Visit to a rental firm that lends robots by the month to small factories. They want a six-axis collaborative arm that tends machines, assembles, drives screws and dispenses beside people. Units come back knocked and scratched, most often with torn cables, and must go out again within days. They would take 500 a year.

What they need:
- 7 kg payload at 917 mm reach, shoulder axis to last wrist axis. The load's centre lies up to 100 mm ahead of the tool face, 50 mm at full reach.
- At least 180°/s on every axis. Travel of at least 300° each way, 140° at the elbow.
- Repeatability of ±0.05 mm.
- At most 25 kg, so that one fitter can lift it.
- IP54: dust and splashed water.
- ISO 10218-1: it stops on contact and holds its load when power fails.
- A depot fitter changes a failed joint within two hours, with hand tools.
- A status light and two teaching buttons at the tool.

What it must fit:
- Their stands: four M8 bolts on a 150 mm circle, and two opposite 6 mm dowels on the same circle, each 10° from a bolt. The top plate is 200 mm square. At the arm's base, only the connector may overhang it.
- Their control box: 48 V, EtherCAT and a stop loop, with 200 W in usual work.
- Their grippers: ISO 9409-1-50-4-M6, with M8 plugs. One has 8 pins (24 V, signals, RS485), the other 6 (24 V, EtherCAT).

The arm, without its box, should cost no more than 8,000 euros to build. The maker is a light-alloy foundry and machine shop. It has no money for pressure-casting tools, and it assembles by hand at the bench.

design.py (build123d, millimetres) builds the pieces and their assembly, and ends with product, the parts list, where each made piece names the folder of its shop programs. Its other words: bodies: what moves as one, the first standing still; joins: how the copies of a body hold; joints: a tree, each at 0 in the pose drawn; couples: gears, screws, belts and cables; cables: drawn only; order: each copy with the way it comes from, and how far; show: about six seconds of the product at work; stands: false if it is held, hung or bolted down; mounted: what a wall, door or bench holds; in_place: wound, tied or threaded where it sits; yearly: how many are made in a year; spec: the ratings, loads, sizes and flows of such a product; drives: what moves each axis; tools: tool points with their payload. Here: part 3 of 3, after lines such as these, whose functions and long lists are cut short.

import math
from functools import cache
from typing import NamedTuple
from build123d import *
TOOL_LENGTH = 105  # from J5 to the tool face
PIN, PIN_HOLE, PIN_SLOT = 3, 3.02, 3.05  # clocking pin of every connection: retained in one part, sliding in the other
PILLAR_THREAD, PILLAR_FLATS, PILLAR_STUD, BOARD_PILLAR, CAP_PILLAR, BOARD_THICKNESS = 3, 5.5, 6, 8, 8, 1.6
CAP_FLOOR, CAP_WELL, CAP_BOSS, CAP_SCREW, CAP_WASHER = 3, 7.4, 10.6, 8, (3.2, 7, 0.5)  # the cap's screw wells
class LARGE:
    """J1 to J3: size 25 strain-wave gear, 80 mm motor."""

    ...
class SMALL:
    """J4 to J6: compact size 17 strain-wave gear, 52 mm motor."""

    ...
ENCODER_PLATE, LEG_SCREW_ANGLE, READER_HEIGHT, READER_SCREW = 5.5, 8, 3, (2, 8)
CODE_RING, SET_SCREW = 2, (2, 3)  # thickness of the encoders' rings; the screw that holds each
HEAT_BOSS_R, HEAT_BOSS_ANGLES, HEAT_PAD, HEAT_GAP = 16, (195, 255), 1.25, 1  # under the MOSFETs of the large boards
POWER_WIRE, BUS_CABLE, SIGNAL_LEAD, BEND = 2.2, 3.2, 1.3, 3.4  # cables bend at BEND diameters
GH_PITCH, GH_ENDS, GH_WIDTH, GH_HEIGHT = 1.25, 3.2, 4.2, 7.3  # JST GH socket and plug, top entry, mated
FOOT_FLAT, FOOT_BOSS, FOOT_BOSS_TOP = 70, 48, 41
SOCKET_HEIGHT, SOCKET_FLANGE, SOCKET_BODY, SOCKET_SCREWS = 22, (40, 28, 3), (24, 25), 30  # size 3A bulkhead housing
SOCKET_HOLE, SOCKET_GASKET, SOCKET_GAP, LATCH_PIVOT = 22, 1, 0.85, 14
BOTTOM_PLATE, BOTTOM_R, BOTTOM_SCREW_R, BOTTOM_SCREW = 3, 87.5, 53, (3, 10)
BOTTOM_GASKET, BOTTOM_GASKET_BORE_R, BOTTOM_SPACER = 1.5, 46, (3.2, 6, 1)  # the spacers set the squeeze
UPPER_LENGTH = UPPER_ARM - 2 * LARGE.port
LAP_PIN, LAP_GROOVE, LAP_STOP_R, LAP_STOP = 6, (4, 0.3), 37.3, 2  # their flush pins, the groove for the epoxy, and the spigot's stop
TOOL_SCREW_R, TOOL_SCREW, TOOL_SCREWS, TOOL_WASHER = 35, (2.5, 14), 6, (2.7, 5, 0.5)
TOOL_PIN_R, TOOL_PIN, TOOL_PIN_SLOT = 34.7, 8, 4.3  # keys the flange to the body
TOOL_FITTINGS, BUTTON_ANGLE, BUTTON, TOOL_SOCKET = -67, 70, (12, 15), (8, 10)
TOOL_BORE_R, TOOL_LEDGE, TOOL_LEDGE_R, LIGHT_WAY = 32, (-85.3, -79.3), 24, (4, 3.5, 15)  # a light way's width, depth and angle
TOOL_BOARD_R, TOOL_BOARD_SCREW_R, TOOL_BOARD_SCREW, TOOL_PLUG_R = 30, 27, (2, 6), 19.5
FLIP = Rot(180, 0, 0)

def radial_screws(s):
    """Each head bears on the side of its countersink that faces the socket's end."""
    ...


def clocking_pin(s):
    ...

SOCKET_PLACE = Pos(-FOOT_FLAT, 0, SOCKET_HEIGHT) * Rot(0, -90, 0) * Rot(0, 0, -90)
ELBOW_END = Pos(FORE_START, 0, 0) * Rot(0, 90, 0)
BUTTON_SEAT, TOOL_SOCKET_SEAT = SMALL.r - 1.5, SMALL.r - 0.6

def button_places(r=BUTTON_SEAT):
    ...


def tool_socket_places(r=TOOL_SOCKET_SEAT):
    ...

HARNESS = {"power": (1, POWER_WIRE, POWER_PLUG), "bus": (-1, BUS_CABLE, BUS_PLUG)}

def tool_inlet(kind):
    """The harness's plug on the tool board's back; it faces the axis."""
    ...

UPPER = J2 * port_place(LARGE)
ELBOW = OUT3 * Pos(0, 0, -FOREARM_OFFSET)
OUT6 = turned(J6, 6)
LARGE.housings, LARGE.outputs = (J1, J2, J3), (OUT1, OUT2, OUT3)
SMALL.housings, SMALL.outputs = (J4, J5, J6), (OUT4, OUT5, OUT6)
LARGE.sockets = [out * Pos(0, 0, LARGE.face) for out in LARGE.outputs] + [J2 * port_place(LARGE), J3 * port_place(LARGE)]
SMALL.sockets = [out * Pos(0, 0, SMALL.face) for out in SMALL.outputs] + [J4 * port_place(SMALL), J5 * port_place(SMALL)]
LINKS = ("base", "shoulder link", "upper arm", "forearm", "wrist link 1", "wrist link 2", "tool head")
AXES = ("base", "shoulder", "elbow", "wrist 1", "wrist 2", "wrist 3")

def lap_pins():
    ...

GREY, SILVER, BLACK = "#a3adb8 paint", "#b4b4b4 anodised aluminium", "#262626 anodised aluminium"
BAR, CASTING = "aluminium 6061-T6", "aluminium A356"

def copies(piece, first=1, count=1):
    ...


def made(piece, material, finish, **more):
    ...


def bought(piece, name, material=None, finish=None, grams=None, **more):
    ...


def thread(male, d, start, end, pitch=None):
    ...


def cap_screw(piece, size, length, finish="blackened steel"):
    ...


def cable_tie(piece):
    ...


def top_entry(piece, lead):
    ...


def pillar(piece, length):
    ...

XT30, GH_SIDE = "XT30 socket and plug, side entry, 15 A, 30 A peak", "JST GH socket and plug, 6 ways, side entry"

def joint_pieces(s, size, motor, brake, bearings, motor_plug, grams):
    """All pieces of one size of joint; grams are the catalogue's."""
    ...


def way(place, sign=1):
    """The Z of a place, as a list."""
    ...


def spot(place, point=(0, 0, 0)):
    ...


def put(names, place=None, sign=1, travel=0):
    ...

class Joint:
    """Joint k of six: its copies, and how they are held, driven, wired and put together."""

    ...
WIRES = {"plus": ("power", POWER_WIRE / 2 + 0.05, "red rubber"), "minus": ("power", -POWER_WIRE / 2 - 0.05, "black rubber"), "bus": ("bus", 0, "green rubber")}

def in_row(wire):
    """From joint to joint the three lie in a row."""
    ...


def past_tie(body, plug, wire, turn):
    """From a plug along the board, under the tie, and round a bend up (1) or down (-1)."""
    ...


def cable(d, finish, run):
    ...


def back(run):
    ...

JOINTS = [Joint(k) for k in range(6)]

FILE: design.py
def daisy_chain(wire):
    """The seven lengths of one wire, from the base connector to the tool board."""
    j1, j2, j3, j4, j5, j6 = JOINTS
    (kind, _, finish), y, bend, level = WIRES[wire], in_row(wire), 20, (1, 0, 0)
    foot = [(LINKS[0], Location(), *stop) for stop in (((-FOOT_FLAT - SOCKET_GAP, y, SOCKET_HEIGHT), level), ((-bend, y, SOCKET_HEIGHT), level), ((0, y, SOCKET_HEIGHT + bend), (0, 0, 1)))]
    upper = [(LINKS[2], UPPER, (y, 0, UPPER_LENGTH / 2), (0, 0, 1))]
    elbow = [(LINKS[3], ELBOW, (0, -y, 2 * bend), (0, 0, -1)), (LINKS[3], ELBOW, (2 * bend, -y, 0), level)]
    runs = [
        foot + back(j1.through_shaft(wire)),
        j1.through_port(wire) + back(j2.through_shaft(wire)),
        j2.through_port(wire) + upper + back(j3.through_port(wire)),
        j3.through_shaft(wire) + elbow + back(j4.through_port(wire)),
        j4.through_shaft(wire) + back(j5.through_port(wire)),
        j5.through_shaft(wire) + back(j6.through_port(wire)),
        # This length is plugged and tied to the tool board on the bench, and comes off with the tool head once it is unplugged under the cap of J6
        j6.through_shaft(wire) + back(past_tie(LINKS[6], OUT6 * tool_inlet(kind), wire, 1)),
    ]
    return [cable(HARNESS[kind][1], finish, run) for run in runs]


def tool_leads():
    """Two wires to each button, and a cable to each socket."""
    ends = [(BUTTON_SEAT - 12, side * BUTTON_ANGLE, y, SIGNAL_LEAD) for side in (1, -1) for y in (-1.5, 1.5)] + [(TOOL_SOCKET_SEAT - 11, angle, 0, 2) for angle in (0, 180)]
    stops = lambda r, y: (((r, y, TOOL_FITTINGS), (-1, 0, 0)), ((TOOL_PLUG_R, y, TOOL_LEDGE[0] + GH_HEIGHT), (0, 0, -1)))
    return [cable(d, "white rubber", [(LINKS[6], OUT6 * Rot(0, 0, angle), *stop) for stop in stops(r, y)]) for r, angle, y, d in ends]


# Each connection: its size, its number among that size's sockets, the copy with the socket, and its link
CONNECTIONS = {
    "base": (LARGE, 0, "Foot-1", 0), "shoulder": (LARGE, 1, "Large housing-1", 1), "elbow": (LARGE, 2, "Elbow-1", 3),
    "upper arm, near": (LARGE, 3, "Large housing-2", 2), "upper arm, far": (LARGE, 4, "Large housing-3", 2),
    "wrist 1": (SMALL, 0, "Wrist spacer-1", 4), "wrist 2": (SMALL, 1, "Small housing-3", 5), "wrist 3": (SMALL, 2, "Tool body-1", 6),
    "forearm": (SMALL, 3, "Small housing-1", 3), "spacer": (SMALL, 4, "Small housing-2", 4),
}


def fasteners(s, n):
    """Pin, band and screws of a connection."""
    return [f"{s.name} clocking pin-{n + 1}", f"{s.name} seam band-{n + 1}", *copies(f"{s.name} radial screw", n * s.screws + 1, s.screws)]


def connect(name, copy, sign):
    """Steps that bring a spigot into its socket (1) or a socket onto its spigot (-1), and close the connection."""
    s, n, _, _ = CONNECTIONS[name]
    socket, (pin, band, *screws) = s.sockets[n], fasteners(s, n)
    pinned, aside = put(pin, socket * clocking_pin(s)[0], 1, 15), name + " socket"
    meet = [pinned, put(copy, socket, 1, 40)] if sign > 0 else [{"group": aside, "steps": [put(copy), pinned]}, put("@" + aside, socket, -1, 40)]
    # The band is a closed ring: it waits stretched on the link beside its seat, and is slid over the screws last
    return [*meet, *(put(screw, socket * place, 1, 15) for screw, place in zip(screws, radial_screws(s))), {"put": [band], "in_place": "opened"}]


TOOL_PLUGS = ["Tool supply plug-1", "Tool bus plug-1", *copies("Button plug", 1, 2), "Tool plug-1", "Tool signal plug-1"]
TOOL_TIES = ["Power cable tie-7", "Bus cable tie-7"]
LAP_PINS = copies("Forearm pin", 1, 4)
TOOL_FITTINGS_AT = dict(zip(("Button-1", "Button-2", "Bus socket-1", "Signal socket-1"), (*button_places(), *tool_socket_places())))
bodies = {link: [] for link in LINKS}
bodies["upper arm"] += ["Upper arm-1"]
bodies["forearm"] += ["Elbow-1", "Forearm tube-1", "Forearm spigot-1", *LAP_PINS]
bodies["wrist link 1"] += ["Wrist spacer-1"]
bodies["tool head"] += ["Tool body-1", "Light ring-1", "Tool flange-1", "Tool flange pin-1", *copies("Tool flange washer", 1, TOOL_SCREWS), *copies("Tool flange screw", 1, TOOL_SCREWS),
                        "Tool board-1", *copies("Tool board screw", 1, 3), *TOOL_PLUGS, *TOOL_TIES, *TOOL_FITTINGS_AT]
for joint in JOINTS:
    bodies[joint.housing_body] += joint(*Joint.HOUSING)
    bodies[joint.output_body] += joint(*Joint.OUTPUT)
    bodies[joint.rotor_body] = joint(*Joint.ROTOR)
for size, number, _, link in CONNECTIONS.values():
    bodies[LINKS[link]] += fasteners(size, number)

product = {
    "name": "Six-axis collaborative robot arm, 7 kg, 917 mm",
    "yearly": 500,
    "pieces": {
        **made("Foot", CASTING, GREY),
        **made("Bottom plate", "aluminium 5052-H32", BLACK),
        **made("Bottom gasket", "foam", "black rubber"),
        **made("Upper arm", BAR, SILVER),
        **made("Elbow", CASTING, GREY),
        **made("Forearm tube", BAR, SILVER),
        **made("Forearm spigot", BAR, "aluminium"),
        **made("Wrist spacer", BAR, GREY),
        **made("Tool body", BAR, BLACK),
        **made("Light ring", "silicone", "#28d2dc rubber"),
        **made("Tool flange", BAR, BLACK),
        **made("Tool board", "FR4", "green plastic"),
        **made("Elbow drive board", "FR4", "green plastic"),
        **bought("Base connector", "bulkhead connector size 3A, 48 V 30 A, EtherCAT and stop loop, with latch", "zinc", GREY, 55),
        **bought("Connector latch", "bulkhead connector size 3A, 48 V 30 A, EtherCAT and stop loop, with latch", "steel", GREY, 10),
        **bought("Connector gasket", "flange gasket for a size 3A housing", "rubber NBR", "black rubber"),
        **bought("Button", "sealed push button M12, 24 V", "stainless steel", "#c4c9d0 stainless steel", 8, threads=[thread(True, BUTTON[0], (0, 0, 0), (0, 0, -8), 0.75)]),
        **bought("Bus socket", "M8 socket, 6 pins, 24 V 0.25 A and EtherCAT, with cap", "brass", "black plastic", 6, threads=[thread(True, TOOL_SOCKET[0], (0, 0, 0), (0, 0, -8), 0.5)]),
        **bought("Signal socket", "M8 socket, 8 pins, 24 V 0.5 A, I/O and RS485, with cap", "brass", "nickel", 6, threads=[thread(True, TOOL_SOCKET[0], (0, 0, 0), (0, 0, -8), 0.5)]),
        **bought("Bus plug", GH_SIDE, "PA6", "white plastic"),
        **top_entry("Brake plug", "brake"),
        **top_entry("Signal plug", "output encoder"),
        **top_entry("Motor encoder plug", "motor encoder"),
        **bought("Tool supply plug", XT30, "PA6", "yellow plastic"),
        **bought("Tool bus plug", GH_SIDE, "PA6", "white plastic"),
        **top_entry("Button plug", "button"),
        **top_entry("Tool plug", "bus socket"),
        **top_entry("Tool signal plug", "signal socket"),
        **cable_tie("Power cable tie"),
        **cable_tie("Bus cable tie"),
        **bought("Bottom spacer", "spacer ring {}x{}x{}".format(*BOTTOM_SPACER), "stainless steel", "stainless steel"),
        **bought("Cap washer", f"NYLON M{PILLAR_THREAD}", finish="black plastic"),
        **bought("Tool flange washer", "copper sealing washer {}x{}x{}".format(*TOOL_WASHER), "copper", "copper"),
        **bought("Tool flange pin", f"ISO2338 {PIN}x{TOOL_PIN}"),
        **bought("Forearm pin", f"ISO2338 {PIN}x{LAP_PIN}", finish="stainless steel"),
        **bought("Large thermal pad", f"thermal gap pad {HEAT_PAD} mm, 3 W/mK, insulating", "silicone", "blue rubber"),
        # Screws, pillars, buttons and sockets go in with medium thread locker, which also seals the threads that pass through a wall
        **bought("Bottom screw", "ISO10642 M{}x{}".format(*BOTTOM_SCREW)),
        **cap_screw("Connector screw", 3, 10, "stainless steel"),
        **cap_screw("Tool flange screw", *TOOL_SCREW, "stainless steel"),
        **cap_screw("Tool board screw", *TOOL_BOARD_SCREW),
        **cap_screw("Reader screw", *READER_SCREW),
        **cap_screw("Cap screw", PILLAR_THREAD, CAP_SCREW),
        **bought("Motor ring screw", "ISO4026 M{}x{}".format(*SET_SCREW), finish="blackened steel"),
        **bought("Encoder hub screw", "ISO4026 M{}x{}".format(*SET_SCREW), finish="blackened steel"),
        **pillar("Board pillar", BOARD_PILLAR),
        **pillar("Cap pillar", CAP_PILLAR),
        **joint_pieces(LARGE, 25, "2.1 N m, 3.5 N m peak", "2.5 N m", ("6807 ZZ C3", "6704 ZZ"), "MR30 socket and plug, 3 ways, 30 A", (420, 310, 260, 110, 60, 80, 400, 240, 120, 260, 40)),
        **joint_pieces(SMALL, 17, "0.4 N m, 0.9 N m peak", "0.45 N m", ("6705 ZZ C3", "6702 ZZ"), "Micro-Fit socket and plug, 3 ways, 8.5 A", (138, 95, 67, 42, 16, 22, 85, 62, 30, 80, 15)),
    },
    "bodies": bodies,

    "joins": [
        # Tube, spigot and their pins are bonded with epoxy
        ["Forearm tube-1", "Elbow-1", "glue"],
        ["Forearm spigot-1", "Forearm tube-1", "glue"],
        *([pin, "Forearm tube-1", "glue"] for pin in LAP_PINS),
        *([tie, "Tool board-1", "tie"] for tie in TOOL_TIES),
        *([plug, "Tool board-1", "solder"] for plug in TOOL_PLUGS),  # the sockets only; their plugs latch
        # The pins are set with retaining compound
        ["Tool flange pin-1", "Tool body-1", "glue"],
        *([fasteners(s, n)[0], socket, "glue"] for s, n, socket, _ in CONNECTIONS.values()),
        *(join for joint in JOINTS for join in joint.joins()),
    ],
    # The ranges are the controller's; within them it also stops short of poses in which the arm would meet itself or its stand
    "joints": [hinge for joint in JOINTS for hinge in joint.hinges()],
    "couples": [joint.couple() for joint in JOINTS],
    "drives": [joint.drive() for joint in JOINTS],
    # Load chart: 7 kg with its centre up to 100 from the tool face; at full reach up to 50, and the controller lowers the shoulder's acceleration to keep within the gear's ratings.
    "tools": [{"on": "Tool flange-1", "at": spot(OUT6, (0, 0, -TOOL_LENGTH)), "payload_kg": 7}],
    # Rails. 48 V, EtherCAT and the stop loop come from the control box through the base connector and pass from board to board, as far as the tool board.
    #   The box holds the mains fuse, the braking resistor and a 48 V breaker, 15 A lasting and 30 A for 1 s; the controller shares that among the axes.
    #   Red and black are single FEP wires of 1.5 mm2 with XT30 plugs all the way, so that breaker guards every length.
    #   No mains enter the arm. The connector's earth contact ends on its housing, whose screws bond it to the foot.
    #   Behind a 2 A fuse each drive board feeds its brake and makes 12 V, 0.3 A for its gate drivers, and from that 5 V, 0.2 A for the encoders and 3.3 V, 0.3 A for its logic.
    #   Behind a 2 A fuse the tool board makes a switched, current-limited 24 V, 0.8 A for the tool sockets, and apart from it 5 V, 0.4 A for the light ring and its 3.3 V.
    # Motors: each on its board's MOSFET bridge, by the blue lead; 14.7 A lasting and 24.5 A peak at J1 to J3, 3 A and 6.8 A at J4 to J6, all rms.
    # Brakes: each between a high and a low switch on its board, 48 V pulsed to 24 V, by a white lead. Encoders: two inputs a board, by two white leads.
    # Buttons and tool sockets: on the tool board, by white leads.
    # Emergency stop: on the pendant; the control box opens the stop loop and cuts the 48 V. Without the loop, or without the permit of its second processor,
    #   each board takes the supply from its gate drivers and its brake, whose springs close it.
    "cables": [*(length for wire in WIRES for length in daisy_chain(wire)), *(lead for joint in JOINTS for lead in joint.leads()), *tool_leads()],
    "order": [
        *(step for joint in JOINTS for step in joint.order()),
        {"group": "foot", "steps": [put("Foot-1"), put("Connector gasket-1", SOCKET_PLACE, 1, 10), put(["Base connector-1", "Connector latch-1"], SOCKET_PLACE, 1, 10),
                                    put("Connector screw-1", SOCKET_PLACE, 1, 55), {"put": ["Connector screw-2"], "path": [way(SOCKET_PLACE, 12), way(SOCKET_PLACE * Rot(0, 90, 0), 25)]},
                                    put("Bottom gasket-1", FLIP, 1, 10), put(copies("Bottom spacer", 1, 4), FLIP, 1, 10), put("Bottom plate-1", FLIP, 1, 10), put(copies("Bottom screw", 1, 4), FLIP, 1, 15)]},
        {"group": "forearm", "steps": [put("Elbow-1"), put("Forearm tube-1", ELBOW * ELBOW_END, 1, 30), put("Forearm spigot-1", ELBOW * ELBOW_END, 1, 30),
                                       *(put(pin, ELBOW * ELBOW_END * place, 1, 10) for pin, place in zip(LAP_PINS, lap_pins()))]},
        {"group": "tool board", "steps": [put("Tool board-1"), put(TOOL_PLUGS, OUT6, 1, 10), {"put": TOOL_TIES, "in_place": "tied"}]},
        {"group": "tool head", "steps": [put("Tool body-1"), *(put(copy, OUT6 * place, 1, 15) for copy, place in TOOL_FITTINGS_AT.items()), put("@tool board", OUT6, -1, 15),
                                         put(copies("Tool board screw", 1, 3), OUT6, -1, 12), put("Tool flange pin-1", OUT6, -1, 10), put("Light ring-1", OUT6, -1, 10), put("Tool flange-1", OUT6, -1, 12),
                                         put(copies("Tool flange washer", 1, TOOL_SCREWS), OUT6, -1, 15), put(copies("Tool flange screw", 1, TOOL_SCREWS), OUT6, -1, 25)]},
        put("@foot"),
        *connect("base", "@base joint", 1),
        *connect("shoulder", "@shoulder joint", 1),
        *connect("upper arm, near", "Upper arm-1", 1),
        *connect("upper arm, far", "@elbow joint", -1),
        *connect("elbow", "@forearm", -1),
        *connect("forearm", "@wrist 1 joint", -1),
        *connect("wrist 1", "Wrist spacer-1", -1),
        *connect("spacer", "@wrist 2 joint", -1),
        *connect("wrist 2", "@wrist 3 joint", -1),
        *connect("wrist 3", "@tool head", -1),
        *(step for joint in JOINTS for step in joint.closing()),
    ],
    "show": [
        {"move": {"base": -35, "shoulder": 45, "elbow": 5, "wrist 1": -40, "wrist 2": 0, "wrist 3": -180}, "seconds": 1.4},
        {"move": {"shoulder": 20, "elbow": -10, "wrist 1": -80}, "seconds": 0.7},
        {"move": {"base": 70, "wrist 2": -40}, "seconds": 1.1},
        {"move": {"shoulder": 25, "elbow": 40, "wrist 1": -25, "wrist 2": 0}, "seconds": 0.7},
        {"move": {"wrist 3": 190}, "seconds": 2, "steady": True},
        {"move": dict.fromkeys(AXES, 0), "seconds": 1.4},
    ],
    "stands": False,
    "mounted": ["Foot-1"],
    "spec": {"grams": 22000, "volts": 48, "watts": 200, "ip": 54, "mates": [["Tool flange-1", "PCD 50"], ["Foot-1", "PCD 150"]]},
}
